Subject: Air-powered manipulator for sacks

Hello,

Our customers run cement, fertiliser and feed stores where two people still lift 25 and 50 kg sacks by hand. We want to offer them a movable pneumatic manipulator with a sack gripper that one person can work. We expect to sell 200 a year.

It should pick up one 50 kg sack, paper or woven, up to 500 mm wide, from the floor and raise it 1.6 m. It must serve everything from 1.5 to 3.8 m from its centre, over at least 160 degrees. Ceilings are 3.2 m high. When it isn't lifting, its base has to stand in a bay 1.7 m square. Floors are concrete, uneven by up to 8 mm either way.

The stores are dusty and have no usable mains supply, but all have shop air at 6 to 8 bar. If the air fails or a hose bursts, the sack must stay up and stay gripped. The operator must not be able to release a hanging sack by mistake.

It must not tip. With a sack anywhere the arm can go, we want the righting moment to be 1.5 times the overturning moment. The machine itself should weigh no more than 300 kg. If you need dead weight, use what the stores have lying about: spent gas bottles, 219 mm across, 1.34 m long and 57 kg each, and rolls of worn conveyor belt, 450 mm across, 1,050 mm long and 190 kg.

The factory cost should stay under 3,200 euros. The maker is an ordinary builder of steel machinery. It has machining, sheet metal, welding and painting in house, and suppliers for castings, forgings, mouldings, plating and standard components.

Please send us a proposal.

Regards

---

**Two lifts under a low ceiling**

The sack sets the first loads. I allow 35 kg for a gripper with its cylinders, so 85 kg hangs at the arm's tip, or 834 N.

The simplest lift is one upright cylinder under a level jib. For 1.6 m of stroke it is about 1.8 m long when shut, and the gripper's lips hang 0.3 m below it. With the lips at 1.6 m its upper eye would be 3.7 m up, above the ceiling. So I split the lift. A 2 m boom, pivoted 2,608 mm up, swings from 45 degrees down to 4 degrees up, and an upright cylinder with 400 mm of stroke hangs from its tip. Together they take the lips from the floor to 1.84 m, and nothing rises above about 2.82 m.

In plan I use a folding arm: a 2,400 mm jib on a column, then an elbow frame that carries the boom's pivot 400 mm out. Folded 150 degrees, it brings the gripper to 1.23 m from the column. A single long jib couldn't come in without a trolley running on it. Both upright axes are pushed by hand. The load doesn't move up or down on them, so drives would only add cost.

**What the air must lift**

With the boom level, the gripper and sack take 834 N x 2.0 m = 1.67 kN m, and the boom brings it to about 1.8. A 100 mm cylinder gives 5.46 kN at 7 bar, with the stem of its oil brake already taken off. Its line passes the pivot at 433 mm or more over the whole swing, which makes 2.36 kN m. At 6 bar 2.03 remains, which is little to spare once seals drag. The 63 mm hoist cylinder is held to 4 bar and pulls with 1.12 kN against 0.82 needed.

The boom is 57 x 44 mm tube with 4 mm walls. Outside the cylinder's lugs it carries 0.81 kN m, and with a section modulus of 10.8 cm³ that is 75 MPa.

**Keeping it on its feet**

Straight and level, the arm has this moment about the column: 85 kg at 4.8 m, boom and cylinder 21 at 3.6, elbow frame 19 at 2.6, jib 48 at 1.0. That is about 581 kg m, or 5.7 kN m, from 173 kg.

Three bottles and a belt roll give 361 kg of ballast behind the column. Two slats cradle the middle bottle, the others lean on it and the roll lies in their hollow. Straps hold the stack. Base, ballast and steadying gear come to 612 kg, centred 0.267 m behind the column and 15 mm to its right.

On castors alone the side tipping line may be only 0.61 m out. Righting is then 364 kg m against 476, so the machine falls over. Curing that with weight alone takes some 570 kg more. A wider fixed base would leave the 1.7 m bay. So four outriggers plug into the open ends of the front and rear rails and put their feet 1,000 mm to each side. For stowing they turn a quarter and push home. The bars are 41.3 mm square in a 42.8 mm bore. I estimate 4.9 kN on the worst foot. At 294 mm from the rail's mouth this bends the bar with 124 MPa.

**5.7 kN m on a pipe**

A stub axle on the column could carry the arm alone, but its 65 mm root would see 212 MPa at every sack lifted at full reach. I hang a post under the jib instead, with two rollers running on the column 366 mm below the middle of the jib's hub. With the arm straight, the axle then feels 15.5 kN sideways and bends with about 32 MPa at the same root.

The rollers stand 24 degrees to each side of the jib. With the elbow folded about 60 degrees, one takes the whole thrust, 13.5 kN. Two double-row bearings in each roller hold 28.6 kN static. Spread over 54 mm, a 76 mm steel roller presses the 215.9 mm pipe with about 570 MPa. Repeated rolling starts to move the surface at four times the shear yield: 543 MPa for S235, 820 for S355. So the pipe is S355, with a 9.5 mm ring welded inside behind the track. Eccentric sleeves set the rollers against it.

The elbow turns on two tapered roller bearings with a 35 mm pin, held in an arm above and below. Slit phenolic collars drag on both hubs so the arm doesn't wander. With 750 N of spring force and a friction of 0.2 they give 68 N m at the swing and 54 at the elbow. I estimate that the loaded jib's twist turns the elbow with up to 47. Rubber-like buffers end both movements, the swing at 180 degrees.

**Holding a sack, and not letting go**

Suction loses air through woven cloth, so I use two perforated jaws whose lips go under the sack. They open to about 550 mm. One 63 mm cylinder drives the front jaw through an 87 mm crank, and a cross link mirrors the rear one. It gives 156 N m at either end of the stroke. With the jaws nearly shut, the sack's weight on the lips asks for about 60.

A closed-centre lift valve and a check valve hold the load, and burst valves sit in both lifting ports. A pilot-operated check valve keeps the jaws shut. The hoist cylinder also weighs what hangs on it: 1.2 bar empty, 2.0 with 25 kg, 2.9 with 50. Above 1.4 bar an interlock valve shuts the opening line. It needs no electricity.

Air enters the column low down, rises through the axle to a rotary union and follows the arm in 10 mm hose. At the elbow the hose bows sideways, so that the arm can straighten.

**Making and assembling it**

At 200 a year and this cost, patterns and dies don't pay. The frames are sawn tube and laser-cut plate, welded in jigs. Pins, axle and rollers are turned. Cylinders, bearings, valves and castors are bought. The hubs' bearing seats and the lugs' pin holes are finished after welding.

The axle is welded into the column's cap before the cap closes the pipe, and the ring goes in from the open top. The jib is lowered over the axle, then the top bearing and nut are set. The elbow frame drops its pin through the hub and its lower arm is bolted on. The gripper is built on a bench and hung from the boom, and the boom's cylinder is pinned in. Last, with the arm folded, the rollers are set against the column. For service, the gripper is set on the floor, the inlet valve is locked shut, both levers are worked and the check valve's bleed button is pressed before a line is opened.

**Against the brief**

The model that follows doesn't have the two further bottles with their cradle, the outriggers' valves, the levers' rods, the hoist's oil brake or the interlock on the hoist's cap. Each of these five holds up the machine's release.

- Payload 50 kg: met at 7 bar by calculation. At 6 bar it is to be tested.
- Lift 1.6 m: met, 1.84 m.
- Reach 1.5 to 3.8 m: met except beside the outriggers' feet, 1.23 m to 4.21 m with the boom at its lowest, and 4.80 m with it level. Right beside an outrigger's foot, at 1.5 m, the open jaws have only a few millimetres to spare, and a sack longer than the jaws has to lie further out. Could the buyer keep long sacks clear of the feet?
- Arc 160 degrees: met, 180.
- Ceiling 3.2 m: met, about 2.82 m.
- Base in 1.7 m square: met, 1.50 x 1.53 m with castors turned outward. The parked arm overhangs it.
- Floor 8 mm either way: met, 10 mm. Where the floor is low, the bar's play in its rail adds up to 2.7 mm, but at 8 mm nearly 14 mm of the foot's thread still stays engaged.
- Dust: not shown. Lip seals and a dust cap protect the hubs, and the rollers' bearings are sealed, but the bushes, piston rods, silencers and hand valves have to be tried in cement dust.
- Sack width 500 mm: the opening meets it. Grip on wide sacks is to be tested.
- Load held without air, no release aloft: designed in, to be tested, but missed if the interlock's 4 mm pilot hose bursts. It leaves the hoist inside the burst valve, so both lifting cylinders, which share a line, would slowly empty through a 0.5 mm orifice. The sack would sink to the floor, and the jaws could be opened on the way. Before release the interlock has to move onto the hoist's cap, with no hose between them.
- Tipping margin 1.5: missed. Straight ahead at full reach it is 592 / 460 = 1.29, and to the right 1.48. Ahead, 1.5 holds to about 4.1 m. Two more bottles, 0.27 m behind the column, make it (592 + 114 x 0.97) / 460 = 1.53 ahead and over 1.7 to the right; their cradle and the slats' load have to be worked out. The 1.53 rests on estimated weights, so arm and base have to be weighed before it counts.
- Mass 300 kg: missed. I estimate 341 kg plus 33 kg of outriggers. Would the buyer accept 374 kg, and on top of it what the cradle, valves, rods and brake named here will add? Steel taken out of the base has to come back as ballast.
- Cost under 3,200 euros: not costed, so bought parts, material and shop hours still have to be priced. Hand-moved axes, stock sections, no tooling and the stores' own ballast serve it.

There are other weak spots. Nothing stops an operator from lifting without the outriggers. Eight valves in series, one at each pin and one at each foot, must keep air from the arm until all are pinned out with their feet down. How they are mounted, and how their hoses reach feet that come out of the trolley, has to be worked out. At 7 bar the boom can raise some 80 kg to level, which only just balances straight ahead with three bottles and has 703 / 583 = 1.2 with five, so the regulator's setting is part of the safety, and a key lock in its knob holds it at 7 bar. That alone isn't enough with the boom at its lowest: at 7 bar the hoist would lift 200 kg there, gripper included, 3.51 m ahead of the front feet. With 106 kg m from the rest of the arm that would be 703 / 808 = 0.87, and the machine would fall over even with five bottles. So the hoist has its own regulator in its throttle elbow, fixed at 4 bar. It then lifts 114 kg, which leaves 592 / 506 = 1.17 with three bottles. The boom itself can start 164 kg from there. With three bottles that is 592 / 682 = 0.87, and the machine falls over; the 703 / 682 = 1.03 that five leave has to be tested. At the top of the lift the levers are 2.35 m up, so working them from the floor is missed there. Nobody should climb to them, so both levers need rods that clear the open jaws: with a sack set down at 1.6 m, the grip lever is still 2.1 m up. The rods must hang less than 0.5 m down, because with the lips on the floor the levers are only 2.35 - 1.84 = 0.51 m above it. How they hinge on the levers, and what keeps a sack from pushing them up, has to be worked out. If a sack slips while only the hoist has lifted, the gripper hops, by an estimated 0.15 m. The hoist needs an oil brake too, and its size has to be worked out.

design.py (build123d, millimetres) builds the pieces and their assembly, and ends with product, the parts list, where each made piece names the folder of its shop programs. Its other words: bodies: what moves as one, the first standing still; joins: how the copies of a body hold; joints: a tree, each at 0 in the pose drawn; stops: copies that meet at the end of a range; loops: pins that close a linkage; cables: drawn only; order: each copy with the way it comes from, and how far; show: about six seconds of the product at work; carries: the load of its use; yearly: how many are made in a year; spec: the ratings, loads, sizes and flows of such a product; drives: what moves each axis; tools: tool points with their payload. Part 1 of 4:

FILE: design.py
"""Pneumatic manipulator with a sack gripper: folding jib on a ballasted trolley."""
from math import acos, asin, atan, atan2, cos, degrees, hypot, radians, sin, sqrt, tan

from build123d import *


# Stock
T2, T3, T5, T6, T10, T13, T16, T19 = 1.9, 3.04, 4.76, 6.35, 9.53, 12.7, 15.88, 19.05
TUBE, WALL, CORNER = 50.8, 4, 6
BEND_R = {T2: 2, T3: 3, T5: 5}
VENT_D, VENT_X = 4, 150
LEAD_IN, DRILL_POINT, SEAT_FIT, ROOT_GAP = 0.5, 140, 0.02, 0.2

# Threads: diameter, pitch
G18, G14, G38, G12 = (9.73, 0.907), (13.16, 1.337), (16.66, 1.337), (20.96, 1.814)
PITCH = {4: 0.7, 5: 0.8, 6: 1, 8: 1.25, 10: 1.5, 12: 1.75, 16: 2, 20: 2.5}
RELIEF = {6: (4.4, 2.5), 8: (6, 2.5), 12: (9.4, 4.15), 16: (13, 4.15)}  # undercut behind a thread: diameter to DIN 76, width
M5 = (5, PITCH[5])
HOSE_D, PILOT_D, GROMMET_HOLE = 10, 4, 22

SWING, FOLD, DIP, TURN = -44.5, -54, 44, -115
HOIST_OUT = 296

# Trolley
TROLLEY_X, TROLLEY_Y, BAYS = 1400, 1450, 7
SLAT_PITCH = (TROLLEY_Y - TUBE) / BAYS
RAIL_NOSE = 6  # the open ends of the front and rear rails leave a land for the side rails' welds
FRONT_RAIL_END, SIDE_RAIL_END = TROLLEY_X / 2 + RAIL_NOSE, TROLLEY_Y / 2 - TUBE
CASTOR_H, WHEEL_D, WHEEL_W, FORK_T, TRAIL = 157, 125, 46, 6, 38
CASTOR_TOP, CASTOR_BOLTS = (100, 114, 6), (71, 84)
CASTOR_X, CASTOR_Y = TROLLEY_X / 2 - 52, TROLLEY_Y / 2 - 60
DECK = CASTOR_H + T13 + TUBE
DECK_PLATE = (480, 610)
BOTTLE_D, BOTTLE_L, ROLL_D, ROLL_L, ROLL_CORE, BELT_T = 219, 1230, 450, 1050, 180, 15
STRAP_X, STRAP_W, STRAP_T, PARKING_X, PARKING_BAYS = 300, 25, 1.5, 630, (-2.5, 0.5)

# Outriggers, from where the post's axis meets the bar's
OUTRIGGER_X = 1000  # from the column to the feet at work
OUTRIGGER_BAR, OUTRIGGER_CORNER, OUTRIGGER_L = 41.275, 2, 550
OUTRIGGER_ENDS = (OUTRIGGER_BAR / 2 - OUTRIGGER_L, OUTRIGGER_BAR / 2)
OUTRIGGER_STOWED_X = FRONT_RAIL_END + OUTRIGGER_BAR / 2
OUTRIGGER_POST_D, OUTRIGGER_POST_L, OUTRIGGER_TAP, OUTRIGGER_DRILL = 31.75, 130, 38, 44
LOCK_PIN_X, LOCK_PIN_D, LOCK_PIN_GRIP, LOCK_PIN_TIP, LOCK_HOLE = 625, 10, 55, 9, 11
OUTRIGGER_HOLES = (LOCK_PIN_X - OUTRIGGER_X, LOCK_PIN_X - OUTRIGGER_STOWED_X)  # at work, stowed
PAD_D, PAD_H, PAD_STUD, PAD_STUD_L, PAD_NUT_H = 50, 24, 16, 45, 8
PAD_LIFT = 10  # a levelling foot screws so far above and below a level floor

# Column
COLUMN_D, COLUMN_WALL, COLUMN_TOP = 215.9, 6.35, 2190
FOOT_D, STUD_CIRCLE, STUDS, STUD_L = 460, 410, 8, 80
FOOT_Z = DECK + T16
COLUMN_Z = FOOT_Z + T13
CAP_SPIGOT = 5  # centres the cap in the pipe
COLUMN_L = COLUMN_TOP - T19 + CAP_SPIGOT - COLUMN_Z
GUSSET_W, GUSSET_H = 65, 140
TRACK_RIB_BORE = 120
INLET_Z = 420
AIR_ANGLE, AIR_R, AIR_Z, BONNET_NECK = 100, 150, 1100, (42, 1.5)  # the air unit, at hand height behind the column

# Stops and drag brakes
BUFFER, ELBOW_BUFFER = (50, 30, 10, 16), (40, 30, 8, 12)  # diameter, height, stud thread, stud length
SWING_STOP_R, SWING_STOP_H, STOP_FOOT, STOP_WAIST, DOG = 95, 58, 150, 60, (62, 96)
ELBOW_STOP_R, ELBOW_STOP_T, ELBOW_STOP_H, ELBOW_STOP_DRILL = 145, 31.75, 57.15, 6.8
COLLAR_WALL, COLLAR_EARS, COLLAR_TAIL, COLLAR_SLIT, COLLAR_REACH, COLLAR_END = 9, 33.5, 20, 5, 20, 10
COLLAR_HOLE, TAIL_HOLE = 8.5, 6.6
COLLAR_LUG, COLLAR_LUG_HOLE = (19.05, 9.525, 26), (8, 17)  # the hole's diameter, and its distance from the welded end
COLLAR_SCREW = (8, 60, 6, 11)  # ISO 7379: shoulder and its length, thread and its length
DISC_SPRING, DISC_SPRINGS, DISC_STACK = (8.2, 16, 0.9), 22, 23.3  # 27.5 free: 750 N as fitted
SWING_LIMITS, ELBOW_LIMIT = (-180, 0), 150  # the jib stays in the half away from the ballast

# Swing bearing: a 32913 under a 32011 X, back to back on a stub axle and set by its nut
SWING_BEARING, TOP_BEARING = (65, 90, 17), (55, 90, 23)
SWING_HUB_D, SWING_HUB_WALL, SWING_HUB_Z, SWING_HUB_L = 101.6, 9.5, 2199, 131
SWING_SEAL = (75, 90, 8)
SWING_SEAT_Z = SWING_HUB_Z + SWING_SEAL[2] + 2
SPINDLE_COLLAR, SPINDLE_SHANK, SPINDLE_BORE, SPINDLE_FILLET, SPINDLE_PITCH = 82, 75, 16, 1, 2
SPINDLE_GROOVE, GROOVE_GAP, SPINDLE_TAIL = 8, 1, 18  # the collar lies in a 45 degree weld groove in the cap, and the shank stands out below it
SWIVEL_TAP, SWIVEL_CORE = 16, 19.05
SPINDLE_SEAT = SWING_SEAT_Z - COLUMN_TOP
SPINDLE_THREAD = SWING_HUB_Z + SWING_HUB_L - COLUMN_TOP
DUST_CAP_H, LOCK_NUT_H = 6, 17
SPINDLE_TOP = SPINDLE_THREAD + DUST_CAP_H + LOCK_NUT_H + 4

# Jib
JIB_L, JIB_H, JIB_Z = 2400, 101.6, 2220
POST_X, POST_Z = 163, 1867
KINK_X, BRACE_SLOPE = 2060, 9.4
BRACE_L = (KINK_X - POST_X - JIB_H) / cos(radians(BRACE_SLOPE))
JIB_TIES = (140, 1150, 2000)
ROLLER_D, ROLLER_H, ROLLER_ANGLE, ROLLER_GAP = 76, 56, 24, 3
ROLLER_BEARING, ROLLER_ABUT, ROLLER_BORE = (25, 52, 20.6), 31, 45  # two 3205 in each roller
TRACK_Z = POST_Z + ROLLER_GAP + ROLLER_H / 2
ECCENTRIC, ECCENTRIC_FLATS, ECCENTRIC_HEAD, ROLLER_PIN_D = 2, 31.75, 14, 16  # sets each roller against the column
ROLLER_X, ROLLER_Y = ((COLUMN_D + ROLLER_D) / 2 * f(radians(ROLLER_ANGLE)) for f in (cos, sin))
ROLLER_PIN_X, ROLLER_PIN_Y = ROLLER_X - ECCENTRIC * sin(radians(ROLLER_ANGLE)), ROLLER_Y + ECCENTRIC * cos(radians(ROLLER_ANGLE))
ECCENTRIC_SEAT = ROLLER_GAP + ROLLER_H + 0.2
ECCENTRIC_L = ECCENTRIC_SEAT + 1 + ECCENTRIC_HEAD
YOKE_GAP = 1.5  # over the eccentric, and again under the pin's head
YOKE_Z = POST_Z + ECCENTRIC_L + YOKE_GAP
ROLLER_NECK = (22, T10 + 2 * YOKE_GAP)

# Elbow bearing: two 32007 X back to back
ELBOW_BEARING = (35, 62, 18)
ELBOW_SEAL = (45, 62, 7)
ELBOW_HUB_D, ELBOW_HUB_WALL, ELBOW_HUB_Z, ELBOW_HUB_L = 73.025, 9.5, 2158, 185
ELBOW_SEAT = ELBOW_SEAL[2] + 2
ELBOW_SPACER_D, ELBOW_SPACER_L = 44.45, ELBOW_HUB_L - 2 * (ELBOW_SEAT + ELBOW_BEARING[2])  # faced to its own bearings, for 0.02 of end play with the pin's screw at its torque
BOSS_D, BOSS_NOSE = 63.5, 11
LOWER_ARM_Z = ELBOW_HUB_Z + ELBOW_SEAT - BOSS_NOSE - TUBE / 2
UPPER_ARM_Z = ELBOW_HUB_Z + ELBOW_HUB_L - ELBOW_SEAT + BOSS_NOSE + TUBE / 2
ELBOW_PIN_L, ELBOW_PIN_SUNK, ELBOW_PIN_TAP, BOSS_PLAY = 279, 5, 38, 0.1

# Elbow frame
UPRIGHT_X, UPRIGHT_W, UPRIGHT_TOP = 280, 76.2, 2630
UPRIGHT_Z = LOWER_ARM_Z - TUBE / 2
LOWER_ARM_END, LOWER_ARM_W = UPRIGHT_X - 3, 60.325  # wider than the upright, so that its lugs pass the bolt sleeve's welds
EAR_FORK, BOOM_FORK = LOWER_ARM_W + 2 * ROOT_GAP, TUBE + 2 * T5  # between the cylinder lugs, and between the boom lugs
STRUT_SLOPE, STRUT_X = 34, 26
STRUT_L = (UPRIGHT_X - STRUT_X) / cos(radians(STRUT_SLOPE))
PIVOT_X, PIVOT_Z, EAR_X = 400, 2608, 405
ARM_BOLT_X, BOLT_SLEEVE_D, BOLT_SLEEVE_WALL, BOLT_SLEEVE_HOLE = UPRIGHT_X + UPRIGHT_W / 2, 28.575, 5.5, 28.8
LUG_BACK, LUG_FOOT, PACKER_H, PACKER_LAND = UPRIGHT_X + 14, 66, 91, 8
PIN_D, HANGER_D, SMALL_PIN_D, PIN_PLAY = 20, 16, 12, 0.04
SIDE_PLAY, EAR_PLAY, PIN_FLOAT, KEEPER = 0.3, 0.5, 0.8, (16, 7)

# Boom
BOOM_L, BOOM_W, BOOM_H, BOOM_END = 2000, 44.45, 57.15, 26
ROD_LUG_X, ROD_LUG_DROP = 1060, 60
BOOM_SLEEVE_D, BOOM_SLEEVE_HOLE, BUSH_D, BUSH_FLANGE = 34.925, 35, 25, 2
BOOM_SLEEVE_L = BOOM_FORK - 2 * (BUSH_FLANGE + SIDE_PLAY)
NOTCH_L, NOTCH_H, NOTCH_R = 55, 7, 9
BOOM_TIES = (330, 800, 1330, 1830)

# Cylinders: bore, rod, rod thread and pitch, cap square and thickness, tie rod square and thread, barrel, stroke, rod stand-out, port
LIFT = dict(bore=100, rod=25, thread=(20, 1.5), square=112, cap=37, ties=84, tie=10, barrel=540, piston=40, stroke=400, out=35, port=G12, ear=(32, 32, PIN_D), ribs=4, brake=True)
HOIST = dict(bore=63, rod=20, thread=(16, 1.5), square=75, cap=32, ties=56, tie=8, barrel=432, piston=32, stroke=400, out=37, port=G38, ear=None, tap=M5)
GRIP = dict(bore=63, rod=16, thread=(12, 1.25), square=76, cap=17, ties=56, tie=8, barrel=116, piston=16, stroke=100, out=8, port=G18, ear=(20, 19, SMALL_PIN_D), turned=True)
BRAKE_BORE, BRAKE_STEM, BRAKE_HEAD, BRAKE_GLAND, BRAKE_FOOT = 16, 8, 20, 10, 2  # the oil brake in the lift cylinder's rod
# Rod ends to ISO 12240-4, by bore: head diameter, head width, ball width, centre to end, shank, collar, jam nut
ROD_END = {20: (50, 18, 25, 77, 27.5, 34, 10), 16: (42, 15, 21, 64, 22, 27, 8), 12: (32, 12, 16, 50, 17.5, 22, 6)}

# Hood, from the middle of its top face; +x is the operator's side
HOOD_X, HOOD_Y, HOOD_H, ROOF_X, SLOPE, SLOPE_L = 182, 180, 190, 128, 59, 113
SIDE_Y = HOOD_Y - T5
END_FLANGE, END_FLANGE_Z = 30, -96
OPENING, SLOT_Y, SLOT_START = 110, (-128, -70), 17
ROOF_SCREWS = ((0, 142), (-38, 142), (0, -142), (38, -142))
TAB, TAB_DOWN = 22, 88
BRIDGE_X, BRIDGE_DEPTH, STIRRUP_X, STIRRUP_W, HOIST_Z = 85, 34, 61, 84, -52
STAY_X, STAY_W, STAY_Z = -156.5, 30, -111
SKID_Y, SKID_Z, SKID_END, SKID_BEND_R = (88, 143), -214, -88, 9
INTERLOCK, INTERLOCK_Y, INTERLOCK_Z, INTERLOCK_SCREWS, INTERLOCK_PORTS = (20, 64, 30), 94, -22, 50, 28
HANDLE_D, HANDLE_WALL, HANDLE_R = 22.225, 2, 70
HANDLE_X, HANDLE_END, HANDLE_LOW, HANDLE_TOP = 235, 65, -70, 180
HANDLE_Y = HOOD_Y + T5 + HANDLE_D / 2
HANDLE_SCREWS, HANDLE_SCREW_Z, HANDLE_PAD = (84, 126), -48, (62, 18)
CROSSBAR_D, CROSSBAR_Z = 19.05, 48
PANEL_X, PANEL_W, PANEL_Z = 175, 194, 40
VALVE_Y, VALVE_Z, VALVE_W, VALVE_DEEP, VALVE_NOSE = 68, 140, 35, 22, 22
VALVE_PORT_Z, VALVE_SCREWS, EXHAUSTS, OUTLETS, LEVER_THROW = -52, (-24, -80), (20, -20), (11, -11), 15
SPOOL_D, SPOOL_LAND, SPOOL_WINDOW, VALVE_TAP = 8, 5.2, 5, 6

# Jaws, from the shaft, with the web level
SHAFT_X, SHAFT_D, JOURNAL_D = 126, 25.4, 20
JAW_SHUT, JAW_TRAVEL = 60, 70  # a jaw shuts so far from where its web is level, and opens so far from shut
PILLOW_H, PILLOW_L, PILLOW_BOLTS, PILLOW_FOOT, PILLOW_RING = 30, 100, 80, 10, (-14.5, 6.5)  # KP004
SHAFT_Z, SHELF_W = -155, 30
PILLOW_Y = SIDE_Y - SHELF_W / 2
BLADE_START = (83, -8)
BLADE_PANELS = ((108, 34), (88, -8), (28, -21))  # length, lean from plumb
BLADE_HALF = (182, 260, 250, 244)
BLADE_HOLE, BLADE_PITCH, BLADE_ROWS, BLADE_BEND_R, BLUNT = 48, 94, (4, 5), 9, 5
WEB_Y, WEB_TOP = (-77.5, 125), -7.5
CRANK_R, CRANK_SECTOR, GRIP_Y = 87, 78, -104
LEVER_R, LEVER_Y, LEVER_T, LEVER_SEAT = 36, WEB_Y[1], T13, 22
LINK_EYE, LINK_W, LINK_BUSH, LINK_PIN_D, LINK_PIN_HEAD = 16, 22, (16, 10), 16, (20, 3)
LINK_SEAT = LEVER_T + 3  # the pin's shoulder holds the link off the lever
GRIP_LUG_GAP = GRIP["ear"][1] + 2 * SIDE_PLAY


def polar(r, angle, x=0, y=0):
    return x + r * cos(radians(angle)), y + r * sin(radians(angle))


def inner_line(points, t):
    """The inside of a bent sheet whose outside runs through points, turning left."""
    ways = [atan2(b[1] - a[1], b[0] - a[0]) for a, b in zip(points, points[1:])]
    lines = []
    for (x, y), before, after in zip(points, [ways[0], *ways], [*ways, ways[-1]]):
        nx, ny, k = -sin(before) - sin(after), cos(before) + cos(after), t / (1 + cos(after - before))
        lines.append((x + k * nx, y + k * ny))
    return lines


def meeting(a, ra, b, rb):
    """The point ra from a and rb from b, on the left of the line from a to b."""
    d = hypot(b[0] - a[0], b[1] - a[1])
    return polar(ra, degrees(atan2(b[1] - a[1], b[0] - a[0]) + acos((ra**2 + d**2 - rb**2) / (2 * ra * d))), *a)


def cope_start(d, half):
    """How far from the axis of a hub of diameter d a tube begins whose inside is half wide."""
    return sqrt((d / 2) ** 2 - half**2)


def case_length(c):
    return 2 * c["cap"] + c["barrel"]


def shut_length(c):
    """From a cylinder's rear pin, or its rear face, to the eye of its rod end, with the rod in."""
    end = ROD_END[c["thread"][0]]
    return (c["ear"][0] if c["ear"] else 0) + case_length(c) + c["out"] + end[6] + end[3]


def dip_at(length):
    """The boom's angle below level when the lift cylinder is so long between its pins."""
    x, z = meeting((PIVOT_X, PIVOT_Z), hypot(ROD_LUG_X, ROD_LUG_DROP), (EAR_X, LOWER_ARM_Z), length)
    return degrees(atan2(PIVOT_Z - z, x - PIVOT_X) - atan(ROD_LUG_DROP / ROD_LUG_X))


def lift_lever(dip):
    """How far the lift cylinder's line passes from the boom's pin."""
    x, z = polar(hypot(ROD_LUG_X, ROD_LUG_DROP), -dip - degrees(atan(ROD_LUG_DROP / ROD_LUG_X)), PIVOT_X - EAR_X, PIVOT_Z - LOWER_ARM_Z)
    return ((PIVOT_Z - LOWER_ARM_Z) * x - (PIVOT_X - EAR_X) * z) / hypot(x, z)


ROD_EYE = polar(hypot(ROD_LUG_X, ROD_LUG_DROP), -DIP - degrees(atan(ROD_LUG_DROP / ROD_LUG_X)), PIVOT_X, PIVOT_Z)
LIFT_DIP = degrees(atan2(LOWER_ARM_Z - ROD_EYE[1], ROD_EYE[0] - EAR_X))
LIFT_OUT = hypot(ROD_EYE[0] - EAR_X, ROD_EYE[1] - LOWER_ARM_Z) - shut_length(LIFT)
DIP_LOW, DIP_HIGH = dip_at(shut_length(LIFT)), dip_at(shut_length(LIFT) + LIFT["stroke"])

# Jaw linkage: the crank swings evenly about plumb, and the cross link is square to both levers at half travel
CRANK_ANGLE = 90 - JAW_TRAVEL / 2 + JAW_SHUT
CRANK_PIN = polar(CRANK_R, CRANK_ANGLE - JAW_SHUT, SHAFT_X, SHAFT_Z)
GRIP_EAR = (CRANK_PIN[0] - shut_length(GRIP) - GRIP["stroke"], CRANK_PIN[1])
LEVER_MID = 90 + degrees(asin(LEVER_R / SHAFT_X))
LEVER_ANGLES = (LEVER_MID - JAW_TRAVEL / 2, LEVER_MID + 180 + JAW_TRAVEL / 2)
LINK_PINS = [polar(LEVER_R, angle, side * SHAFT_X, SHAFT_Z) for angle, side in zip(LEVER_ANGLES, (1, -1))]
LINK_L = hypot(LINK_PINS[0][0] - LINK_PINS[1][0], LINK_PINS[0][1] - LINK_PINS[1][1])
LINK_SLOPE = degrees(atan2(LINK_PINS[0][1] - LINK_PINS[1][1], LINK_PINS[0][0] - LINK_PINS[1][0]))

# Outer lines of the bent sheets
EAVE = polar(SLOPE_L, -SLOPE, ROOF_X, 0)
COVER_LINE = [EAVE, (ROOF_X, 0), (-ROOF_X, 0), (-EAVE[0], EAVE[1])]
BLADE_LINE = [BLADE_START]
for panel_length, lean in BLADE_PANELS:
    BLADE_LINE.append(polar(panel_length, lean - 90, *BLADE_LINE[-1]))
WEB_X = (sqrt((SHAFT_D / 2) ** 2 - WEB_TOP**2), inner_line(BLADE_LINE[::-1], T5)[-1][0])

# Pins: shank, length under the head to the washer, thread, length from there to the tip, hexagon, head, and how far the shank stops short of the washer
PIVOT_PIN = (PIN_D, BOOM_FORK + 2 * T10 + PIN_FLOAT, 16, 27, 28.575, 11, 0)
EAR_PIN = (PIN_D, EAR_FORK + 2 * T10 + PIN_FLOAT, *PIVOT_PIN[2:])
ROD_PIN = (PIN_D, BOOM_W + 2 * T6, 16, 27, 28.575, 11, 1.5)
ROLLER_PIN = (ROLLER_PIN_D, ROLLER_NECK[1] + ECCENTRIC_L + T10, 12, 21, 23.812, 9, 2)
HANGER_PIN = (HANGER_D, BOOM_W, 12, 21, 23.812, 9, 1)
GRIP_PIN = (SMALL_PIN_D, GRIP_LUG_GAP + 2 * T6 + PIN_FLOAT, 8, 14, 17.462, 6, 0)
CRANK_GRIP = WEB_Y[0] - GRIP_Y + ROD_END[SMALL_PIN_D][2] / 2  # crank, spacer and ball: more than the shank, so that the nut clamps them


UP = (Align.CENTER, Align.CENTER, Align.MIN)
DOWN = (Align.CENTER, Align.CENTER, Align.MAX)


def half_section(*points):
    """A turned piece's half section, as (radius, z)."""
    with BuildSketch(Plane.XZ) as section:
        Polygon(*points, align=None)
    return section.sketch


def bent_section(points, t, radius=None):
    """A bent sheet's section in XZ, from its outer line."""
    inside, radius = inner_line(points, t), radius or BEND_R[t]
    with BuildSketch(Plane.XZ) as section:
        with BuildLine():
            FilletPolyline(*points, radius=radius + t)
            Line(points[-1], inside[-1])
            FilletPolyline(*inside[::-1], radius=radius)
            Line(inside[0], points[0])
        make_face()
    return section.sketch


def eye_outline(a, ra, b, rb):
    """Two round ends and their tangents."""
    way, lean = degrees(atan2(b[1] - a[1], b[0] - a[0])), degrees(acos((ra - rb) / hypot(b[0] - a[0], b[1] - a[1])))
    with BuildSketch() as outline:
        with BuildLine():
            ThreePointArc(polar(ra, way + lean, *a), polar(ra, way + 180, *a), polar(ra, way - lean, *a))
            Line(polar(ra, way - lean, *a), polar(rb, way - lean, *b))
            ThreePointArc(polar(rb, way - lean, *b), polar(rb, way, *b), polar(rb, way + lean, *b))
            Line(polar(rb, way + lean, *b), polar(ra, way + lean, *a))
        make_face()
    return outline.sketch


def box_tube(w, h, start, end, mitres=(0, 0), bevels=(0, 0), vent=None):
    """Hollow section along x, w wide and h high, with its two saw cuts and a vent for welding in its underside."""
    with BuildPart() as tube:
        with BuildSketch(Plane.YZ.offset(start - 2 * h)):
            RectangleRounded(w, h, CORNER)
            RectangleRounded(w - 2 * WALL, h - 2 * WALL, CORNER - WALL, mode=Mode.SUBTRACT)
        extrude(amount=end - start + 4 * h)
        for x, mitre, bevel, keep in zip((start, end), mitres, bevels, (Keep.TOP, Keep.BOTTOM)):
            split(bisect_by=Plane((x, 0, 0), z_dir=(1, -tan(radians(mitre)), -tan(radians(bevel)))), keep=keep)
        if vent is not None:
            with Locations((vent, 0, -h / 2)):
                Cylinder(VENT_D / 2, 2 * WALL + 2, mode=Mode.SUBTRACT)
    return tube.part


def ring(bore, outside, length, edge=0.3):
    """A spacer or sleeve with broken edges."""
    with BuildPart() as sleeve:
        Cylinder(outside / 2, length, align=UP)
        Hole(bore / 2)
        if edge:
            chamfer(sleeve.edges().filter_by(GeomType.CIRCLE), edge)
    return sleeve.part


def drilled(d, depth):
    """What a drill takes out below z = 0, with its point."""
    with BuildPart() as hole:
        revolve(half_section((0, 0), (0, -depth - d / 2 / tan(radians(DRILL_POINT / 2))), (d / 2, -depth), (d / 2, 0)), Axis.Z)
    return hole.part


# ---------------------------------------------------------------- Trolley
def make_front_rail():
    """Each open end is the socket of an outrigger, with a cross hole for its pin"""
    with BuildPart() as rail:
        add(box_tube(TUBE, TUBE, -FRONT_RAIL_END, FRONT_RAIL_END))
        with Locations(Plane.XZ):
            with GridLocations(2 * LOCK_PIN_X, 0, 2, 1):
                Hole(LOCK_HOLE / 2)
    return rail.part


def make_side_rail():
    return box_tube(TUBE, TUBE, -SIDE_RAIL_END, SIDE_RAIL_END, vent=0)


def make_slat():
    return box_tube(TUBE, TUBE, TUBE - TROLLEY_X / 2, TROLLEY_X / 2 - TUBE, vent=0)


def make_castor_plate():
    with BuildPart() as plate:
        with BuildSketch():
            RectangleRounded(CASTOR_TOP[0] + 2, CASTOR_TOP[1] + 2, 8)
            with GridLocations(*CASTOR_BOLTS, 2, 2):
                Circle(10 / 2, mode=Mode.SUBTRACT)
        extrude(amount=T13)
    return plate.part


def make_deck_plate():
    with BuildPart() as plate:
        with BuildSketch():
            RectangleRounded(*DECK_PLATE, 20)
            Circle(150, mode=Mode.SUBTRACT)
            with PolarLocations(STUD_CIRCLE / 2, STUDS, 180 / STUDS):
                Circle(16 / 2, mode=Mode.SUBTRACT)
        extrude(amount=T16)
    return plate.part


def make_outrigger_bar():
    """Plugs into a rail with its post down for work, or turned a quarter and pushed home to be stowed."""
    with BuildPart() as bar:
        with BuildSketch(Plane.YZ.offset(OUTRIGGER_ENDS[0])):
            RectangleRounded(OUTRIGGER_BAR, OUTRIGGER_BAR, OUTRIGGER_CORNER)
        extrude(amount=OUTRIGGER_L)
        for face, x in zip((Plane.XZ, Plane.XY), OUTRIGGER_HOLES):
            with Locations(face):
                with Locations((x, 0)):
                    Hole(LOCK_HOLE / 2)
    return bar.part


def make_outrigger_post():
    """Stands under the bar's end on a 4 mm fillet, and is tapped for the levelling foot."""
    with BuildPart() as post:
        Cylinder(OUTRIGGER_POST_D / 2, OUTRIGGER_POST_L, align=UP)
        Cylinder(PAD_STUD / 2, OUTRIGGER_TAP, align=UP, mode=Mode.SUBTRACT)
        with Locations(Plane.XY.reverse()):
            add(drilled(PAD_STUD - PITCH[PAD_STUD], OUTRIGGER_DRILL), mode=Mode.SUBTRACT)
    return post.part


# ---------------------------------------------------------------- Column
def make_column():
    with BuildPart() as column:
        with BuildSketch():
            Circle(COLUMN_D / 2)
            Circle(COLUMN_D / 2 - COLUMN_WALL, mode=Mode.SUBTRACT)
        extrude(amount=COLUMN_L)
        with BuildSketch(Plane.XZ):
            with Locations((0, INLET_Z - COLUMN_Z)):
                Circle(GROMMET_HOLE / 2)
        extrude(amount=COLUMN_D, mode=Mode.SUBTRACT)
    return column.part


def make_track_rib():
    """Backs the pipe's wall behind the rollers. It is hung in the pipe on a depth jig and welded all round from above, 6 mm, before the cap goes on."""
    with BuildPart() as rib:
        with BuildSketch():
            Circle(COLUMN_D / 2 - COLUMN_WALL - ROOT_GAP)
            Circle(TRACK_RIB_BORE / 2, mode=Mode.SUBTRACT)
        extrude(amount=T10)
    return rib.part


def make_foot_flange():
    with BuildPart() as flange:
        with BuildSketch():
            Circle(FOOT_D / 2)
            Circle(GROMMET_HOLE / 2, mode=Mode.SUBTRACT)  # drain
            with PolarLocations(STUD_CIRCLE / 2, STUDS, 180 / STUDS):
                Circle(18 / 2, mode=Mode.SUBTRACT)
        extrude(amount=T13)
    return flange.part


def make_gusset():
    with BuildPart() as gusset:
        with BuildSketch():
            Polygon((10, 0), (GUSSET_W, 0), (GUSSET_W, 12), (10, GUSSET_H), (0, GUSSET_H), (0, 10), align=None)
        extrude(amount=T10)
    return gusset.part


def make_column_cap():
    """Its spigot and its bore are turned in one chucking, so that the spindle stands on the pipe's axis. The spindle's collar seats on the floor of the weld groove"""
    bore, spigot, rim = SPINDLE_SHANK / 2, COLUMN_D / 2 - COLUMN_WALL - 0.25, COLUMN_D / 2 - 1
    root, floor = SPINDLE_COLLAR / 2 + GROOVE_GAP, T19 - SPINDLE_GROOVE
    with BuildPart() as cap:
        revolve(half_section((bore + 1, 0), (spigot - 1, 0), (spigot, 1), (spigot, CAP_SPIGOT), (rim, CAP_SPIGOT), (rim, T19),
                             (root + SPINDLE_GROOVE, T19), (root, floor), (bore + 1, floor), (bore, floor - 1), (bore, 1)), Axis.Z)
    return cap.part


def make_regulator_bracket():
    """A shelf on the column."""
    with BuildPart() as bracket:
        with BuildSketch():
            with Locations((AIR_R + 32, 0)):
                RectangleRounded(AIR_R, 64, 12, align=(Align.MAX, Align.CENTER))
            Circle(COLUMN_D / 2, mode=Mode.SUBTRACT)
            with Locations((AIR_R, 0)):
                Circle(BONNET_NECK[0] / 2 + 0.25, mode=Mode.SUBTRACT)
        extrude(amount=T5)
    return bracket.part


def make_spindle():
    """Stub axle: both cones slide on it, the M55 x 2 nut sets them, and the hose comes up its bore to the G1/2 of the air swivel.
    It is welded into the cap before that goes on the pipe: the groove is filled to the collar's top edge, and a 14 mm fillet runs round the shank underneath."""
    lower, upper = ((bearing[0] - SEAT_FIT) / 2 for bearing in (SWING_BEARING, TOP_BEARING))
    shank, seal, waist, low = SPINDLE_SHANK / 2 - 0.05, SWING_SEAL[0] / 2, SWING_BEARING[0] / 2 - 0.5, -T19 - SPINDLE_TAIL
    major, lower_end, upper_start = TOP_BEARING[0] / 2, SPINDLE_SEAT + SWING_BEARING[2] + 1, SPINDLE_THREAD - TOP_BEARING[2] - 3
    with BuildPart() as spindle:
        revolve(half_section(
            (0, low), (shank - 1, low), (shank, low + 1), (shank, -SPINDLE_GROOVE), (SPINDLE_COLLAR / 2, -SPINDLE_GROOVE), (SPINDLE_COLLAR / 2, 5), (seal, 5),
            (seal, SPINDLE_SEAT - 2), (seal - 1, SPINDLE_SEAT), (lower, SPINDLE_SEAT), (lower, lower_end), (waist, lower_end + 3),
            (waist, upper_start - 15), (upper, upper_start), (upper, SPINDLE_THREAD), (major, SPINDLE_THREAD + 1), (major, SPINDLE_TOP - 1.5), (major - 1.5, SPINDLE_TOP), (0, SPINDLE_TOP)), Axis.Z)
        fillet(spindle.edges().filter_by(GeomType.CIRCLE).filter_by_position(Axis.Z, SPINDLE_SEAT - 0.1, SPINDLE_SEAT + 0.1).sort_by(SortBy.RADIUS)[0], SPINDLE_FILLET)
        with Locations((0, 0, SPINDLE_TOP)):
            CounterBoreHole(SPINDLE_BORE / 2, G12[0] / 2, SWIVEL_TAP)
            add(drilled(SWIVEL_CORE, SWIVEL_TAP + 5), mode=Mode.SUBTRACT)
    return spindle.part


def make_stop_block():
    """Stands across the back of the column's cap on 6 mm fillets, and is tapped for a buffer at each end."""
    ear, r = (SWING_STOP_R, SWING_STOP_H), BUFFER[0] / 2
    with BuildPart() as block:
        with BuildSketch():
            with BuildLine():
                Polyline(polar(r, 105, *ear), (r, STOP_WAIST), (0, STOP_WAIST), (0, 0), (STOP_FOOT / 2, 0), polar(r, -45, *ear))
                ThreePointArc(polar(r, -45, *ear), polar(r, 45, *ear), polar(r, 105, *ear))
            make_face()
            with Locations(ear):
                Circle(BUFFER[2] / 2, mode=Mode.SUBTRACT)
            mirror(about=Plane.YZ)
        extrude(amount=T19)
    return block.part


def make_swing_dog():
    """Lies on a side wall of the jib, and takes the buffer's push to the top and bottom walls."""
    with BuildPart() as dog:
        with BuildSketch():
            RectangleRounded(*DOG, 6)
        extrude(amount=T10)
    return dog.part


def make_drag_collar(hub_d):
    """A slit friction collar on a bare band of the hub. Its tail is held, and its two ears float on their springs, so it drags alike both ways."""
    reach = hub_d / 2 + COLLAR_REACH
    with BuildPart() as collar:
        with BuildSketch() as outline:
            Circle(hub_d / 2 + COLLAR_WALL)
            Rectangle(reach + COLLAR_END, COLLAR_EARS, align=(Align.MIN, Align.CENTER))
            Rectangle(reach + COLLAR_END, COLLAR_TAIL, align=(Align.MAX, Align.CENTER))
            fillet(outline.vertices(), 2.5)
            Circle(hub_d / 2, mode=Mode.SUBTRACT)
            Rectangle(hub_d, COLLAR_SLIT, align=(Align.MIN, Align.CENTER), mode=Mode.SUBTRACT)
        extrude(amount=T13 / 2, both=True)
        for x, d in ((reach, COLLAR_HOLE), (-reach, TAIL_HOLE)):
            with Locations(Plane.XZ):
                with Locations((x, 0)):
                    Hole(d / 2)
    return collar.part


def make_collar_lug():
    """Holds a drag collar's tail by a screw along z."""
    with BuildPart() as lug:
        with Locations((0, -COLLAR_LUG_HOLE[1], 0)):
            Box(COLLAR_LUG[0], COLLAR_LUG[2], COLLAR_LUG[1], align=(Align.CENTER, Align.MIN, Align.MIN))
        Hole(COLLAR_LUG_HOLE[0] / 2)
    return lug.part


def make_dust_cap():
    """Clamped on the upper cone; its rim stands clear of the hub."""
    bore, rim = TOP_BEARING[0] / 2 + 0.1, SWING_HUB_D / 2 - 4
    with BuildPart() as cap:
        revolve(half_section((bore + 0.5, 0), (bore + 6, 0), (bore + 6, 1), (rim, 1), (rim, DUST_CAP_H - 1), (rim - 1, DUST_CAP_H), (bore + 0.5, DUST_CAP_H), (bore, DUST_CAP_H - 0.5), (bore, 0.5)), Axis.Z)
    return cap.part


# ---------------------------------------------------------------- Jib
def hub(outside, wall, length, seat_d, depths):
    """Thick tube with an N7 bearing seat at each end and an M6 grease point."""
    with BuildPart() as housing:
        Cylinder(outside / 2, length, align=UP)
        Hole(outside / 2 - wall)
        for face, depth in zip((Plane.XY.reverse(), Plane.XY.offset(length)), depths):
            with Locations(face):
                Cylinder((seat_d - SEAT_FIT) / 2, depth, align=DOWN, mode=Mode.SUBTRACT)
        ends = housing.edges().filter_by(GeomType.CIRCLE).group_by(Axis.Z)
        chamfer(ends[0] + ends[-1], LEAD_IN)
        with BuildSketch(Plane.XZ):
            with Locations((0, length / 2)):
                Circle(6 / 2)
        extrude(amount=-outside, mode=Mode.SUBTRACT)
    return housing.part


SWING_SEATS = (SWING_SEAT_Z - SWING_HUB_Z + SWING_BEARING[2], TOP_BEARING[2])
ELBOW_SEATS = (ELBOW_SEAT + ELBOW_BEARING[2],) * 2
BORE_HALF = TUBE / 2 - WALL
JIB_ENDS = (cope_start(SWING_HUB_D, BORE_HALF), JIB_L - cope_start(ELBOW_HUB_D, BORE_HALF))
ARM_START, LOWER_ARM_START = (cope_start(BOSS_D, w / 2 - WALL) for w in (TUBE, LOWER_ARM_W))


def make_swing_hub():
    return hub(SWING_HUB_D, SWING_HUB_WALL, SWING_HUB_L, SWING_BEARING[1], SWING_SEATS)


def make_elbow_hub():
    return hub(ELBOW_HUB_D, ELBOW_HUB_WALL, ELBOW_HUB_L, ELBOW_BEARING[1], ELBOW_SEATS)


def make_jib_tube():
    with BuildPart() as tube:
        add(box_tube(TUBE, JIB_H, *JIB_ENDS, vent=JIB_L / 2))
        for x, d in ((0, SWING_HUB_D), (JIB_L, ELBOW_HUB_D)):
            with Locations((x, 0, 0)):
                Hole(d / 2)
    return tube.part


def make_jib_post():
    return box_tube(TUBE, JIB_H, 0, JIB_Z - POST_Z, vent=VENT_X)


def make_jib_brace():
    return box_tube(TUBE, TUBE, 0, BRACE_L, bevels=(BRACE_SLOPE, BRACE_SLOPE / 2), vent=VENT_X)


def make_jib_doubler():
    with BuildPart() as tube:
        add(box_tube(TUBE, TUBE, 0, JIB_ENDS[1] - KINK_X, bevels=(-BRACE_SLOPE / 2, 0)))
        with Locations((JIB_L - KINK_X, 0, 0)):
            Hole(ELBOW_HUB_D / 2)
    return tube.part


def roller_plate(fork):
    """Carries the two roller pins; the upper one forks round the post."""
    front, back, half = ROLLER_X - 22, POST_X + JIB_H - (25 if fork else 0), ROLLER_Y + 24
    with BuildPart() as plate:
        with BuildSketch() as outline:
            Polygon((front, -half), (ROLLER_X + 22, -half), (back, -TUBE / 2 - 14), (back, TUBE / 2 + 14), (ROLLER_X + 22, half), (front, half), align=None)
            fillet(outline.vertices().filter_by(lambda v: abs(v.Y) > ROLLER_Y), 18)
            Circle(COLUMN_D / 2 + 10, mode=Mode.SUBTRACT)
            if fork:
                with Locations((POST_X + JIB_H / 2, 0)):
                    RectangleRounded(JIB_H + 0.4, TUBE + 0.4, CORNER, mode=Mode.SUBTRACT)
            with Locations((ROLLER_PIN_X, ROLLER_PIN_Y), (ROLLER_PIN_X, -ROLLER_PIN_Y)):
                Circle((ROLLER_NECK[0] if fork else ROLLER_PIN_D) / 2, mode=Mode.SUBTRACT)
        extrude(amount=T10)
    return plate.part


def make_roller_shelf():
    return roller_plate(False)


def make_roller_yoke():
    return roller_plate(True)


def make_roller():
    """Steel track roller with an N7 seat at each end; with the elbow folded, one of the two takes the jib's whole thrust."""
    with BuildPart() as roller:
        Cylinder(ROLLER_D / 2, ROLLER_H, align=UP)
        chamfer(roller.edges().filter_by(GeomType.CIRCLE), 1)
        Hole(ROLLER_BORE / 2)
        for face in (Plane.XY.reverse(), Plane.XY.offset(ROLLER_H)):
            with Locations(face):
                Cylinder((ROLLER_BEARING[1] - SEAT_FIT) / 2, ROLLER_BEARING[2], align=DOWN, mode=Mode.SUBTRACT)
        ends = roller.edges().filter_by(lambda e: e.geom_type == GeomType.CIRCLE and e.radius < ROLLER_BEARING[1] / 2).group_by(Axis.Z)
        chamfer(ends[0] + ends[-1], LEAD_IN)
    return roller.part


def make_roller_spacer():
    return ring(ROLLER_BEARING[0] + 0.2, ROLLER_ABUT, ROLLER_H - 2 * ROLLER_BEARING[2])


def make_roller_washer():
    return ring(ROLLER_BEARING[0] + 0.2, ROLLER_ABUT, ROLLER_GAP)


def make_eccentric():
    """With the arm folded it is turned with a 32 spanner until the roller bears on the column, then clamped on the shelf by the pin's neck."""
    r, head = ROLLER_BEARING[0] / 2 - 0.005, ECCENTRIC_L - ECCENTRIC_HEAD
    with BuildPart() as sleeve:
        revolve(half_section((0, 0), (r - LEAD_IN, 0), (r, LEAD_IN), (r, ECCENTRIC_SEAT), (ROLLER_ABUT / 2, ECCENTRIC_SEAT), (ROLLER_ABUT / 2, head), (0, head)), Axis.Z)
        with BuildSketch(Plane.XY.offset(head)):
            RegularPolygon(ECCENTRIC_FLATS / 2, 6, major_radius=False)
        extrude(amount=ECCENTRIC_HEAD)
        with Locations((0, ECCENTRIC, 0)):
            Hole(ROLLER_PIN_D / 2)
    return sleeve.part


def pin(d, grip, thread, thread_l, flats, head, short):
    """Shoulder pin turned from hexagon bar; the thread ends in an undercut, so the nut can run right up to the shoulder.
    Where the shank is short, the nut clamps the stack; else it seats on the shoulder and leaves the joint free."""
    r, shoulder, tip = (d - PIN_PLAY) / 2, short - grip, -grip - thread_l
    neck, start = RELIEF[thread][0] / 2, shoulder - RELIEF[thread][1]
    with BuildPart() as bolt:
        with BuildSketch():
            RegularPolygon(flats / 2, 6, major_radius=False)
        extrude(amount=head)
        revolve(half_section((0.47 * flats, head), (0.6 * flats, head), (0.6 * flats, head - 0.13 * flats * tan(radians(30)))), Axis.Z, mode=Mode.SUBTRACT)
        revolve(half_section((0, 0), (0, tip), (thread / 2 - 1.2, tip), (thread / 2, tip + 1.2), (thread / 2, start), (neck, start), (neck, shoulder),
                             (r - LEAD_IN, shoulder), (r, shoulder + LEAD_IN), (r, 0)), Axis.Z)
    return bolt.part


def make_roller_pin():
    """Its neck slides in the yoke, so the gap between shelf and yoke may stray."""
    r, length = (ROLLER_NECK[0] - PIN_PLAY) / 2, ROLLER_NECK[1]
    with BuildPart() as bolt:
        add(pin(*ROLLER_PIN))
        revolve(half_section((0, 0), (0, -length), (r - LEAD_IN, -length), (r, LEAD_IN - length), (r, 0)), Axis.Z)
    return bolt.part


# ---------------------------------------------------------------- Elbow frame
def make_upright():
    with BuildPart() as tube:
        add(box_tube(TUBE, UPRIGHT_W, 0, UPRIGHT_TOP - UPRIGHT_Z))
        with Locations(Plane.XZ):
            with Locations((TUBE / 2, 0)):
                Hole(BOLT_SLEEVE_HOLE / 2)
    return tube.part


def make_upright_cap():
    with BuildPart() as cap:
        with BuildSketch():
            RectangleRounded(UPRIGHT_W - 3, TUBE - 3, CORNER - 1.5)
        extrude(amount=T5)
    return cap.part


def make_bolt_sleeve():
    """Fills the fork of the cylinder lugs, so that the arm bolt clamps them without bending them. It stands 5 out of the upright, for 3 mm fillets."""
    return ring(BOLT_SLEEVE_D - 2 * BOLT_SLEEVE_WALL, BOLT_SLEEVE_D, EAR_FORK, LEAD_IN)


def make_elbow_arm():
    with BuildPart() as tube:
        add(box_tube(TUBE, TUBE, ARM_START, UPRIGHT_X, vent=VENT_X))
        Hole(BOSS_D / 2)
    return tube.part


def make_lower_arm():
    """Ends clear of the upright; the lugs' bolt holes take up what the two weldments stray."""
    with BuildPart() as tube:
        add(box_tube(LOWER_ARM_W, TUBE, LOWER_ARM_START, LOWER_ARM_END))
        Hole(BOSS_D / 2)
    return tube.part


def elbow_stop_face(side):
    """One of the two faces that lie parallel to the jib when the elbow is folded; a buffer fills the rest of the way."""
    angle = 180 - ELBOW_LIMIT
    half = (ELBOW_STOP_R * sin(radians(angle)) - TUBE / 2 - ELBOW_BUFFER[1]) / cos(radians(angle))
    return Plane((0, side * half, ELBOW_STOP_H - ELBOW_BUFFER[0] / 2), z_dir=(*polar(1, side * (90 + angle)), 0))


def make_elbow_stop():
    _, _, stud, length = ELBOW_BUFFER
    with BuildPart() as block:
        Box(ELBOW_STOP_T, 2 * TUBE, ELBOW_STOP_H, align=UP)
        for face in map(elbow_stop_face, (1, -1)):
            split(bisect_by=face, keep=Keep.BOTTOM)
            with Locations(face):
                Cylinder(stud / 2, length + 2, align=DOWN, mode=Mode.SUBTRACT)
                add(drilled(ELBOW_STOP_DRILL, length + 4), mode=Mode.SUBTRACT)
    return block.part


def make_strut():
    return box_tube(TUBE, TUBE, 0, STRUT_L, bevels=(STRUT_SLOPE - 90, STRUT_SLOPE), vent=STRUT_L / 2)


def make_arm_boss():
    """Its nose bears on the bearing's cone and runs in the seal."""
    bore, nose, top = ELBOW_BEARING[0] / 2, ELBOW_SEAL[0] / 2, TUBE + BOSS_NOSE
    with BuildPart() as boss:
        revolve(half_section((bore + LEAD_IN, 0), (BOSS_D / 2 - LEAD_IN, 0), (BOSS_D / 2, LEAD_IN), (BOSS_D / 2, TUBE), (nose, TUBE), (nose, top - 1.5), (nose - 0.7, top),
                             (bore + LEAD_IN, top), (bore, top - LEAD_IN), (bore, LEAD_IN)), Axis.Z)
    return boss.part

def make_elbow_pin():
    """Pressed into the upper boss once that is bored, plug-welded from above and dressed flush before the strut covers it."""
    r, tight = ELBOW_BEARING[0] / 2, ELBOW_PIN_L - (TUBE + BOSS_NOSE - ELBOW_PIN_SUNK) - ELBOW_BEARING[2]
    free, cone = r - BOSS_PLAY / 2, tight - ELBOW_SPACER_L - ELBOW_BEARING[2]
    with BuildPart() as shaft:
        revolve(half_section((0, 0), (r - 1, 0), (free, 1), (free, cone - 2), (r - 0.01, cone - 1), (r - 0.01, tight - 1), (r + 0.01, tight),
                             (r + 0.01, ELBOW_PIN_L - 1), (r - 1, ELBOW_PIN_L), (0, ELBOW_PIN_L)), Axis.Z)
        Cylinder(20 / 2, ELBOW_PIN_TAP, align=UP, mode=Mode.SUBTRACT)
        with Locations(Plane.XY.reverse()):
            add(drilled(20 - PITCH[20], ELBOW_PIN_TAP + 8), mode=Mode.SUBTRACT)
    return shaft.part


def make_elbow_spacer():
    return ring(ELBOW_SPACER_D - 2 * WALL, ELBOW_SPACER_D, ELBOW_SPACER_L)


def make_pin_washer():
    return ring(21, 50, T6, LEAD_IN)


def make_boom_lug():
    with BuildPart() as lug:
        with BuildSketch() as outline:
            back = LUG_BACK - PIVOT_X
            with BuildLine():
                Polyline(polar(29, 100), (back, 14), (back, -LUG_FOOT), (back + 45, -LUG_FOOT), polar(29, -55))
                ThreePointArc(polar(29, -55), (29, 0), polar(29, 100))
            make_face()
            fillet(outline.vertices().group_by(Axis.X)[0], 8)
            Circle(PIN_D / 2, mode=Mode.SUBTRACT)
        extrude(amount=T10)
    return lug.part


def make_lug_packer():
    """Stands a boom lug off the upright, which gives the boom sleeve's welds their room."""
    with BuildPart() as packer:
        with BuildSketch():
            with Locations((LUG_BACK - PACKER_LAND - PIVOT_X, -LUG_FOOT - PACKER_LAND)):
                RectangleRounded(UPRIGHT_W - 2 * CORNER, PACKER_H, 4, align=(Align.MIN, Align.MIN))
        extrude(amount=T5)
    return packer.part


def make_cylinder_lug():
    """Bolted through the upright, and carries the lift cylinder's ear. The pair is welded to the lower arm with a gauge of the bolt sleeve's length
    bolted between them; the root gaps take up what the tube strays."""
    with BuildPart() as lug:
        with BuildSketch():
            add(eye_outline((0, 0), 25, (UPRIGHT_X - 45 - EAR_X, 0), 16))
            Circle(PIN_D / 2, mode=Mode.SUBTRACT)
            with Locations((ARM_BOLT_X - EAR_X, 0)):
                Circle(18 / 2, mode=Mode.SUBTRACT)
        extrude(amount=T10)
    return lug.part


def make_pivot_pin():
    return pin(*PIVOT_PIN)


def make_ear_pin():
    return pin(*EAR_PIN)


def make_pin_keeper():
    """Welded beside a flat of a pin's head, so that the pin stands still in its lugs."""
    with BuildPart() as keeper:
        Box(*KEEPER, T5, align=(Align.CENTER, Align.MIN, Align.MIN))
    return keeper.part


def make_ear_spacer():
    return ring(PIN_D + 0.2, 30, (EAR_FORK - LIFT["ear"][1]) / 2 - EAR_PLAY)


# ---------------------------------------------------------------- Boom
def make_boom():
    with BuildPart() as tube:
        add(box_tube(BOOM_W, BOOM_H, -BOOM_END, BOOM_L + BOOM_END))
        with BuildSketch(Plane.XZ):
            Circle(BOOM_SLEEVE_HOLE / 2)
            with Locations((BOOM_L, 0)):
                Circle(HANGER_D / 2)
            with Locations((BOOM_L - NOTCH_L, NOTCH_H - BOOM_H / 2)):
                RectangleRounded(2 * NOTCH_L, 3 * NOTCH_R, NOTCH_R, align=(Align.MIN, Align.MAX))
        extrude(amount=BOOM_W, both=True, mode=Mode.SUBTRACT)
    return tube.part


def make_boom_sleeve():
    """Stands 5.6 out of each side of the boom: a 3 mm fillet ends well short of the face that the bush seats on."""
    return ring(BUSH_D, BOOM_SLEEVE_D, BOOM_SLEEVE_L, LEAD_IN)


def make_pivot_bush():
    bore, seat = PIN_D / 2 + 0.02, BUSH_D / 2 + 0.025
    with BuildPart() as bush:
        revolve(half_section((bore + LEAD_IN, -BUSH_FLANGE), (16 - LEAD_IN, -BUSH_FLANGE), (16, LEAD_IN - BUSH_FLANGE), (16, 0), (seat, 0), (seat, 19), (seat - LEAD_IN, 20), (bore + LEAD_IN, 20), (bore, 20 - LEAD_IN), (bore, LEAD_IN - BUSH_FLANGE)), Axis.Z)
    return bush.part


def make_rod_lug():
    with BuildPart() as lug:
        with BuildSketch() as outline:
            with BuildLine():
                Polyline(polar(25, -20), (50, ROD_LUG_DROP - 22), (50, ROD_LUG_DROP), (-50, ROD_LUG_DROP), (-50, ROD_LUG_DROP - 22), polar(25, -160))
                ThreePointArc(polar(25, -160), (0, -25), polar(25, -20))
            make_face()
            fillet(outline.vertices().group_by(Axis.Y)[-1], 8)
            Circle(PIN_D / 2, mode=Mode.SUBTRACT)
        extrude(amount=T6)
    return lug.part


def make_rod_pin():
    return pin(*ROD_PIN)


def make_rod_spacer():
    return ring(PIN_D + 0.2, 25, (BOOM_W - ROD_END[PIN_D][2]) / 2)


def make_hanger_pin():
    return pin(*HANGER_PIN)


def make_hanger_spacer():
    return ring(HANGER_D + 0.2, 22, (BOOM_W - 2 * WALL - ROD_END[HANGER_D][2]) / 2)


# ---------------------------------------------------------------- Hood
def make_right_side():
    """Side plate with its two end flanges; its outer face is y = 0."""
    bend = BEND_R[T5] + T5
    ridge = inner_line(COVER_LINE, T2)[1]
    eave = (HOOD_X - 2, ridge[1] - (HOOD_X - 2 - ridge[0]) * tan(radians(SLOPE)))
    right, relief = [(HOOD_X - bend, -HOOD_H), (HOOD_X - bend, eave[1]), eave, ridge], eave[1] - END_FLANGE_Z
    with BuildPart() as side:
        with BuildSketch(Plane.XZ) as face:
            Polygon(*right, *[(-x, z) for x, z in right[::-1]], align=None)
            fillet(face.vertices().group_by(Axis.Y)[-1], BEND_R[T2] + 1)
            with Locations(*[(way * (HOOD_X - bend), END_FLANGE_Z + relief / 2) for way in (1, -1)]):
                SlotOverall(relief + 1, relief, mode=Mode.SUBTRACT)  # bend reliefs
            with Locations(*[(x, HANDLE_SCREW_Z) for x in HANDLE_SCREWS]):
                Circle(6.6 / 2, mode=Mode.SUBTRACT)
        extrude(amount=T5)
        with BuildSketch(Plane.XY.offset(-HOOD_H)):
            with Locations((HOOD_X - bend, -bend)):
                Circle(bend)
                Circle(BEND_R[T5], mode=Mode.SUBTRACT)
                Rectangle(bend, bend, align=(Align.MIN, Align.MIN), mode=Mode.INTERSECT)
            with Locations((HOOD_X, -bend)):
                Rectangle(T5, END_FLANGE - bend, align=(Align.MAX, Align.MAX))
            mirror(about=Plane.YZ)
        extrude(amount=END_FLANGE_Z + HOOD_H)
    return side.part


def make_bearing_shelf():
    """A pillow block hangs under it."""
    with BuildPart() as shelf:
        with BuildSketch():
            Rectangle(PILLOW_L, SHELF_W)
            with Locations((PILLOW_L / 2, SHELF_W / 2), (PILLOW_L / 2, -SHELF_W / 2)):
                Rectangle(7, 7, rotation=45, mode=Mode.SUBTRACT)
            with GridLocations(PILLOW_BOLTS, 0, 2, 1):
                Circle(8 / 2, mode=Mode.SUBTRACT)
        extrude(amount=T10)
    return shelf.part


def make_left_side():
    with BuildPart() as side:
        add(mirror(make_right_side(), about=Plane.XZ, mode=Mode.PRIVATE))
    return side.part


def make_bridge():
    """Channel under the cover that ties the sides together and takes the load to the hoist cylinder."""
    with BuildPart() as bridge:
        extrude(bent_section([(BRIDGE_X, -BRIDGE_DEPTH), (BRIDGE_X, -T2), (-BRIDGE_X, -T2), (-BRIDGE_X, -BRIDGE_DEPTH)], T5), amount=SIDE_Y, both=True)
        with BuildSketch():
            RectangleRounded(OPENING, OPENING, 8)
            with Locations(*ROOF_SCREWS):
                Circle(5 / 2)
        extrude(amount=-BRIDGE_DEPTH, mode=Mode.SUBTRACT)
        with BuildSketch(Plane.YZ.offset(-BRIDGE_X)):
            with Locations((INTERLOCK_Y, INTERLOCK_Z)):
                with GridLocations(INTERLOCK_SCREWS, 0, 2, 1):
                    Circle(4.5 / 2)
        extrude(amount=T5, mode=Mode.SUBTRACT)
    return bridge.part


def make_stirrup():
    """Takes the four M8 screws of the hoist cylinder's rear cap."""
    top, floor = -T2 - T5, HOIST_Z - T5
    with BuildPart() as stirrup:
        extrude(bent_section([(-STIRRUP_X, top), (-STIRRUP_X, floor), (STIRRUP_X, floor), (STIRRUP_X, top)], T5), amount=STIRRUP_W / 2, both=True)
        with GridLocations(HOIST["ties"], HOIST["ties"], 2, 2):
            Hole(9 / 2, 2 * -floor)
    return stirrup.part


def slope_plane(side):
    """The outer face of one slope of the cover: x runs down it from the ridge."""
    c, s = cos(radians(SLOPE)), sin(radians(SLOPE))
    return Plane((side * ROOF_X, 0, 0), x_dir=(side * c, 0, -s), z_dir=(side * s, 0, c))


def make_cover():
    with BuildPart() as cover:
        extrude(bent_section(COVER_LINE, T2), amount=HOOD_Y, both=True)
        with BuildSketch():
            RectangleRounded(OPENING, OPENING, 8)
            with Locations(*ROOF_SCREWS):
                Circle(5.5 / 2)
        extrude(amount=-2 * T2, mode=Mode.SUBTRACT)
        for side in (1, -1):
            with BuildSketch(slope_plane(side)):
                with Locations(*[(TAB_DOWN, way * (SIDE_Y - TAB / 2)) for way in (1, -1)]):
                    Circle(5.5 / 2)
                if side > 0:
                    with Locations((SLOT_START, SLOT_Y[0])):
                        RectangleRounded(SLOPE_L, SLOT_Y[1] - SLOT_Y[0], 2, align=(Align.MIN, Align.MIN))  # for the crank
            extrude(amount=-2 * T2, mode=Mode.SUBTRACT)
    return cover.part


def make_cover_tab():
    with BuildPart() as tab:
        with BuildSketch():
            Rectangle(TAB, TAB)
            Circle(5 / 2, mode=Mode.SUBTRACT)
        extrude(amount=T5)
    return tab.part


def make_stay():
    """Flat bar between the sides that takes the grip cylinder's thrust."""
    with BuildPart() as stay:
        with BuildSketch():
            Rectangle(STAY_W, 2 * SIDE_Y)
        extrude(amount=T10)
    return stay.part


def make_stay_lug():
    middle, foot = STAY_X - GRIP_EAR[0], STAY_Z + T10 - GRIP_EAR[1]
    with BuildPart() as lug:
        with BuildSketch():
            with BuildLine():
                Polyline((-13, 0), (middle - STAY_W / 2, foot), (middle + STAY_W / 2, foot), (13, 0))
                ThreePointArc((13, 0), (0, 13), (-13, 0))
            make_face()
            Circle(SMALL_PIN_D / 2, mode=Mode.SUBTRACT)
        extrude(amount=T6)
    return lug.part


def make_skid():
    """Hangs from the stay and reaches under the cross link's rear eye, so that a flat face lands on the sack."""
    back = STAY_X - STAY_W / 2
    with BuildPart() as skid:
        extrude(bent_section([(back, STAY_Z), (back, SKID_Z), (SKID_END, SKID_Z)], T5, SKID_BEND_R), amount=(SKID_Y[1] - SKID_Y[0]) / 2, both=True)
        fillet(skid.edges().filter_by(Axis.Z).group_by(Axis.X)[-1], 12)
    return skid.part


def make_handle():
    right = [(HANDLE_END, HANDLE_Y, HANDLE_LOW), (HANDLE_X, HANDLE_Y, HANDLE_LOW), (HANDLE_X, HANDLE_Y, HANDLE_TOP)]
    c = HANDLE_R * (1 - sqrt(0.5))
    with BuildPart() as handle:
        with BuildLine():
            for side in (1, -1):
                y = side * HANDLE_Y
                Line((HANDLE_END, y, HANDLE_LOW), (HANDLE_X - HANDLE_R, y, HANDLE_LOW))
                ThreePointArc((HANDLE_X - HANDLE_R, y, HANDLE_LOW), (HANDLE_X - c, y, HANDLE_LOW + c), (HANDLE_X, y, HANDLE_LOW + HANDLE_R))
                Line((HANDLE_X, y, HANDLE_LOW + HANDLE_R), (HANDLE_X, y, HANDLE_TOP - HANDLE_R))
                ThreePointArc((HANDLE_X, y, HANDLE_TOP - HANDLE_R), (HANDLE_X, y - side * c, HANDLE_TOP - c), (HANDLE_X, y - side * HANDLE_R, HANDLE_TOP))
            Line((HANDLE_X, HANDLE_Y - HANDLE_R, HANDLE_TOP), (HANDLE_X, HANDLE_R - HANDLE_Y, HANDLE_TOP))
        with BuildSketch(Plane(right[0], z_dir=(1, 0, 0))):
            Circle(HANDLE_D / 2)
            Circle(HANDLE_D / 2 - HANDLE_WALL, mode=Mode.SUBTRACT)
        sweep()
    return handle.part


CROSSBAR_COPE = HANDLE_Y - ROOT_GAP
CROSSBAR_END = CROSSBAR_COPE - cope_start(HANDLE_D, CROSSBAR_D / 2 - HANDLE_WALL)


def make_crossbar():
    with BuildPart() as bar:
        with BuildSketch(Plane.YZ):
            Circle(CROSSBAR_D / 2)
            Circle(CROSSBAR_D / 2 - HANDLE_WALL, mode=Mode.SUBTRACT)
        extrude(amount=CROSSBAR_END, both=True)
        with Locations((CROSSBAR_COPE, 0, 0), (-CROSSBAR_COPE, 0, 0)):
            Hole(HANDLE_D / 2)
    return bar.part


def make_handle_tab():
    with BuildPart() as tab:
        with BuildSketch():
            with Locations((sum(HANDLE_SCREWS) / 2, HANDLE_SCREW_Z + 10)):
                RectangleRounded(70, 42, 4, align=(Align.CENTER, Align.MAX))
            with Locations(*[(x, HANDLE_SCREW_Z) for x in HANDLE_SCREWS]):
                Circle(6.6 / 2, mode=Mode.SUBTRACT)
        extrude(amount=T5)
    return tab.part


def make_handle_pad():
    """Welded inside a side plate."""
    with BuildPart() as pad:
        with BuildSketch():
            with Locations((sum(HANDLE_SCREWS) / 2, HANDLE_SCREW_Z)):
                RectangleRounded(*HANDLE_PAD, 3)
            with Locations(*[(x, HANDLE_SCREW_Z) for x in HANDLE_SCREWS]):
                Circle(6 / 2, mode=Mode.SUBTRACT)
        extrude(amount=T6)
    return pad.part
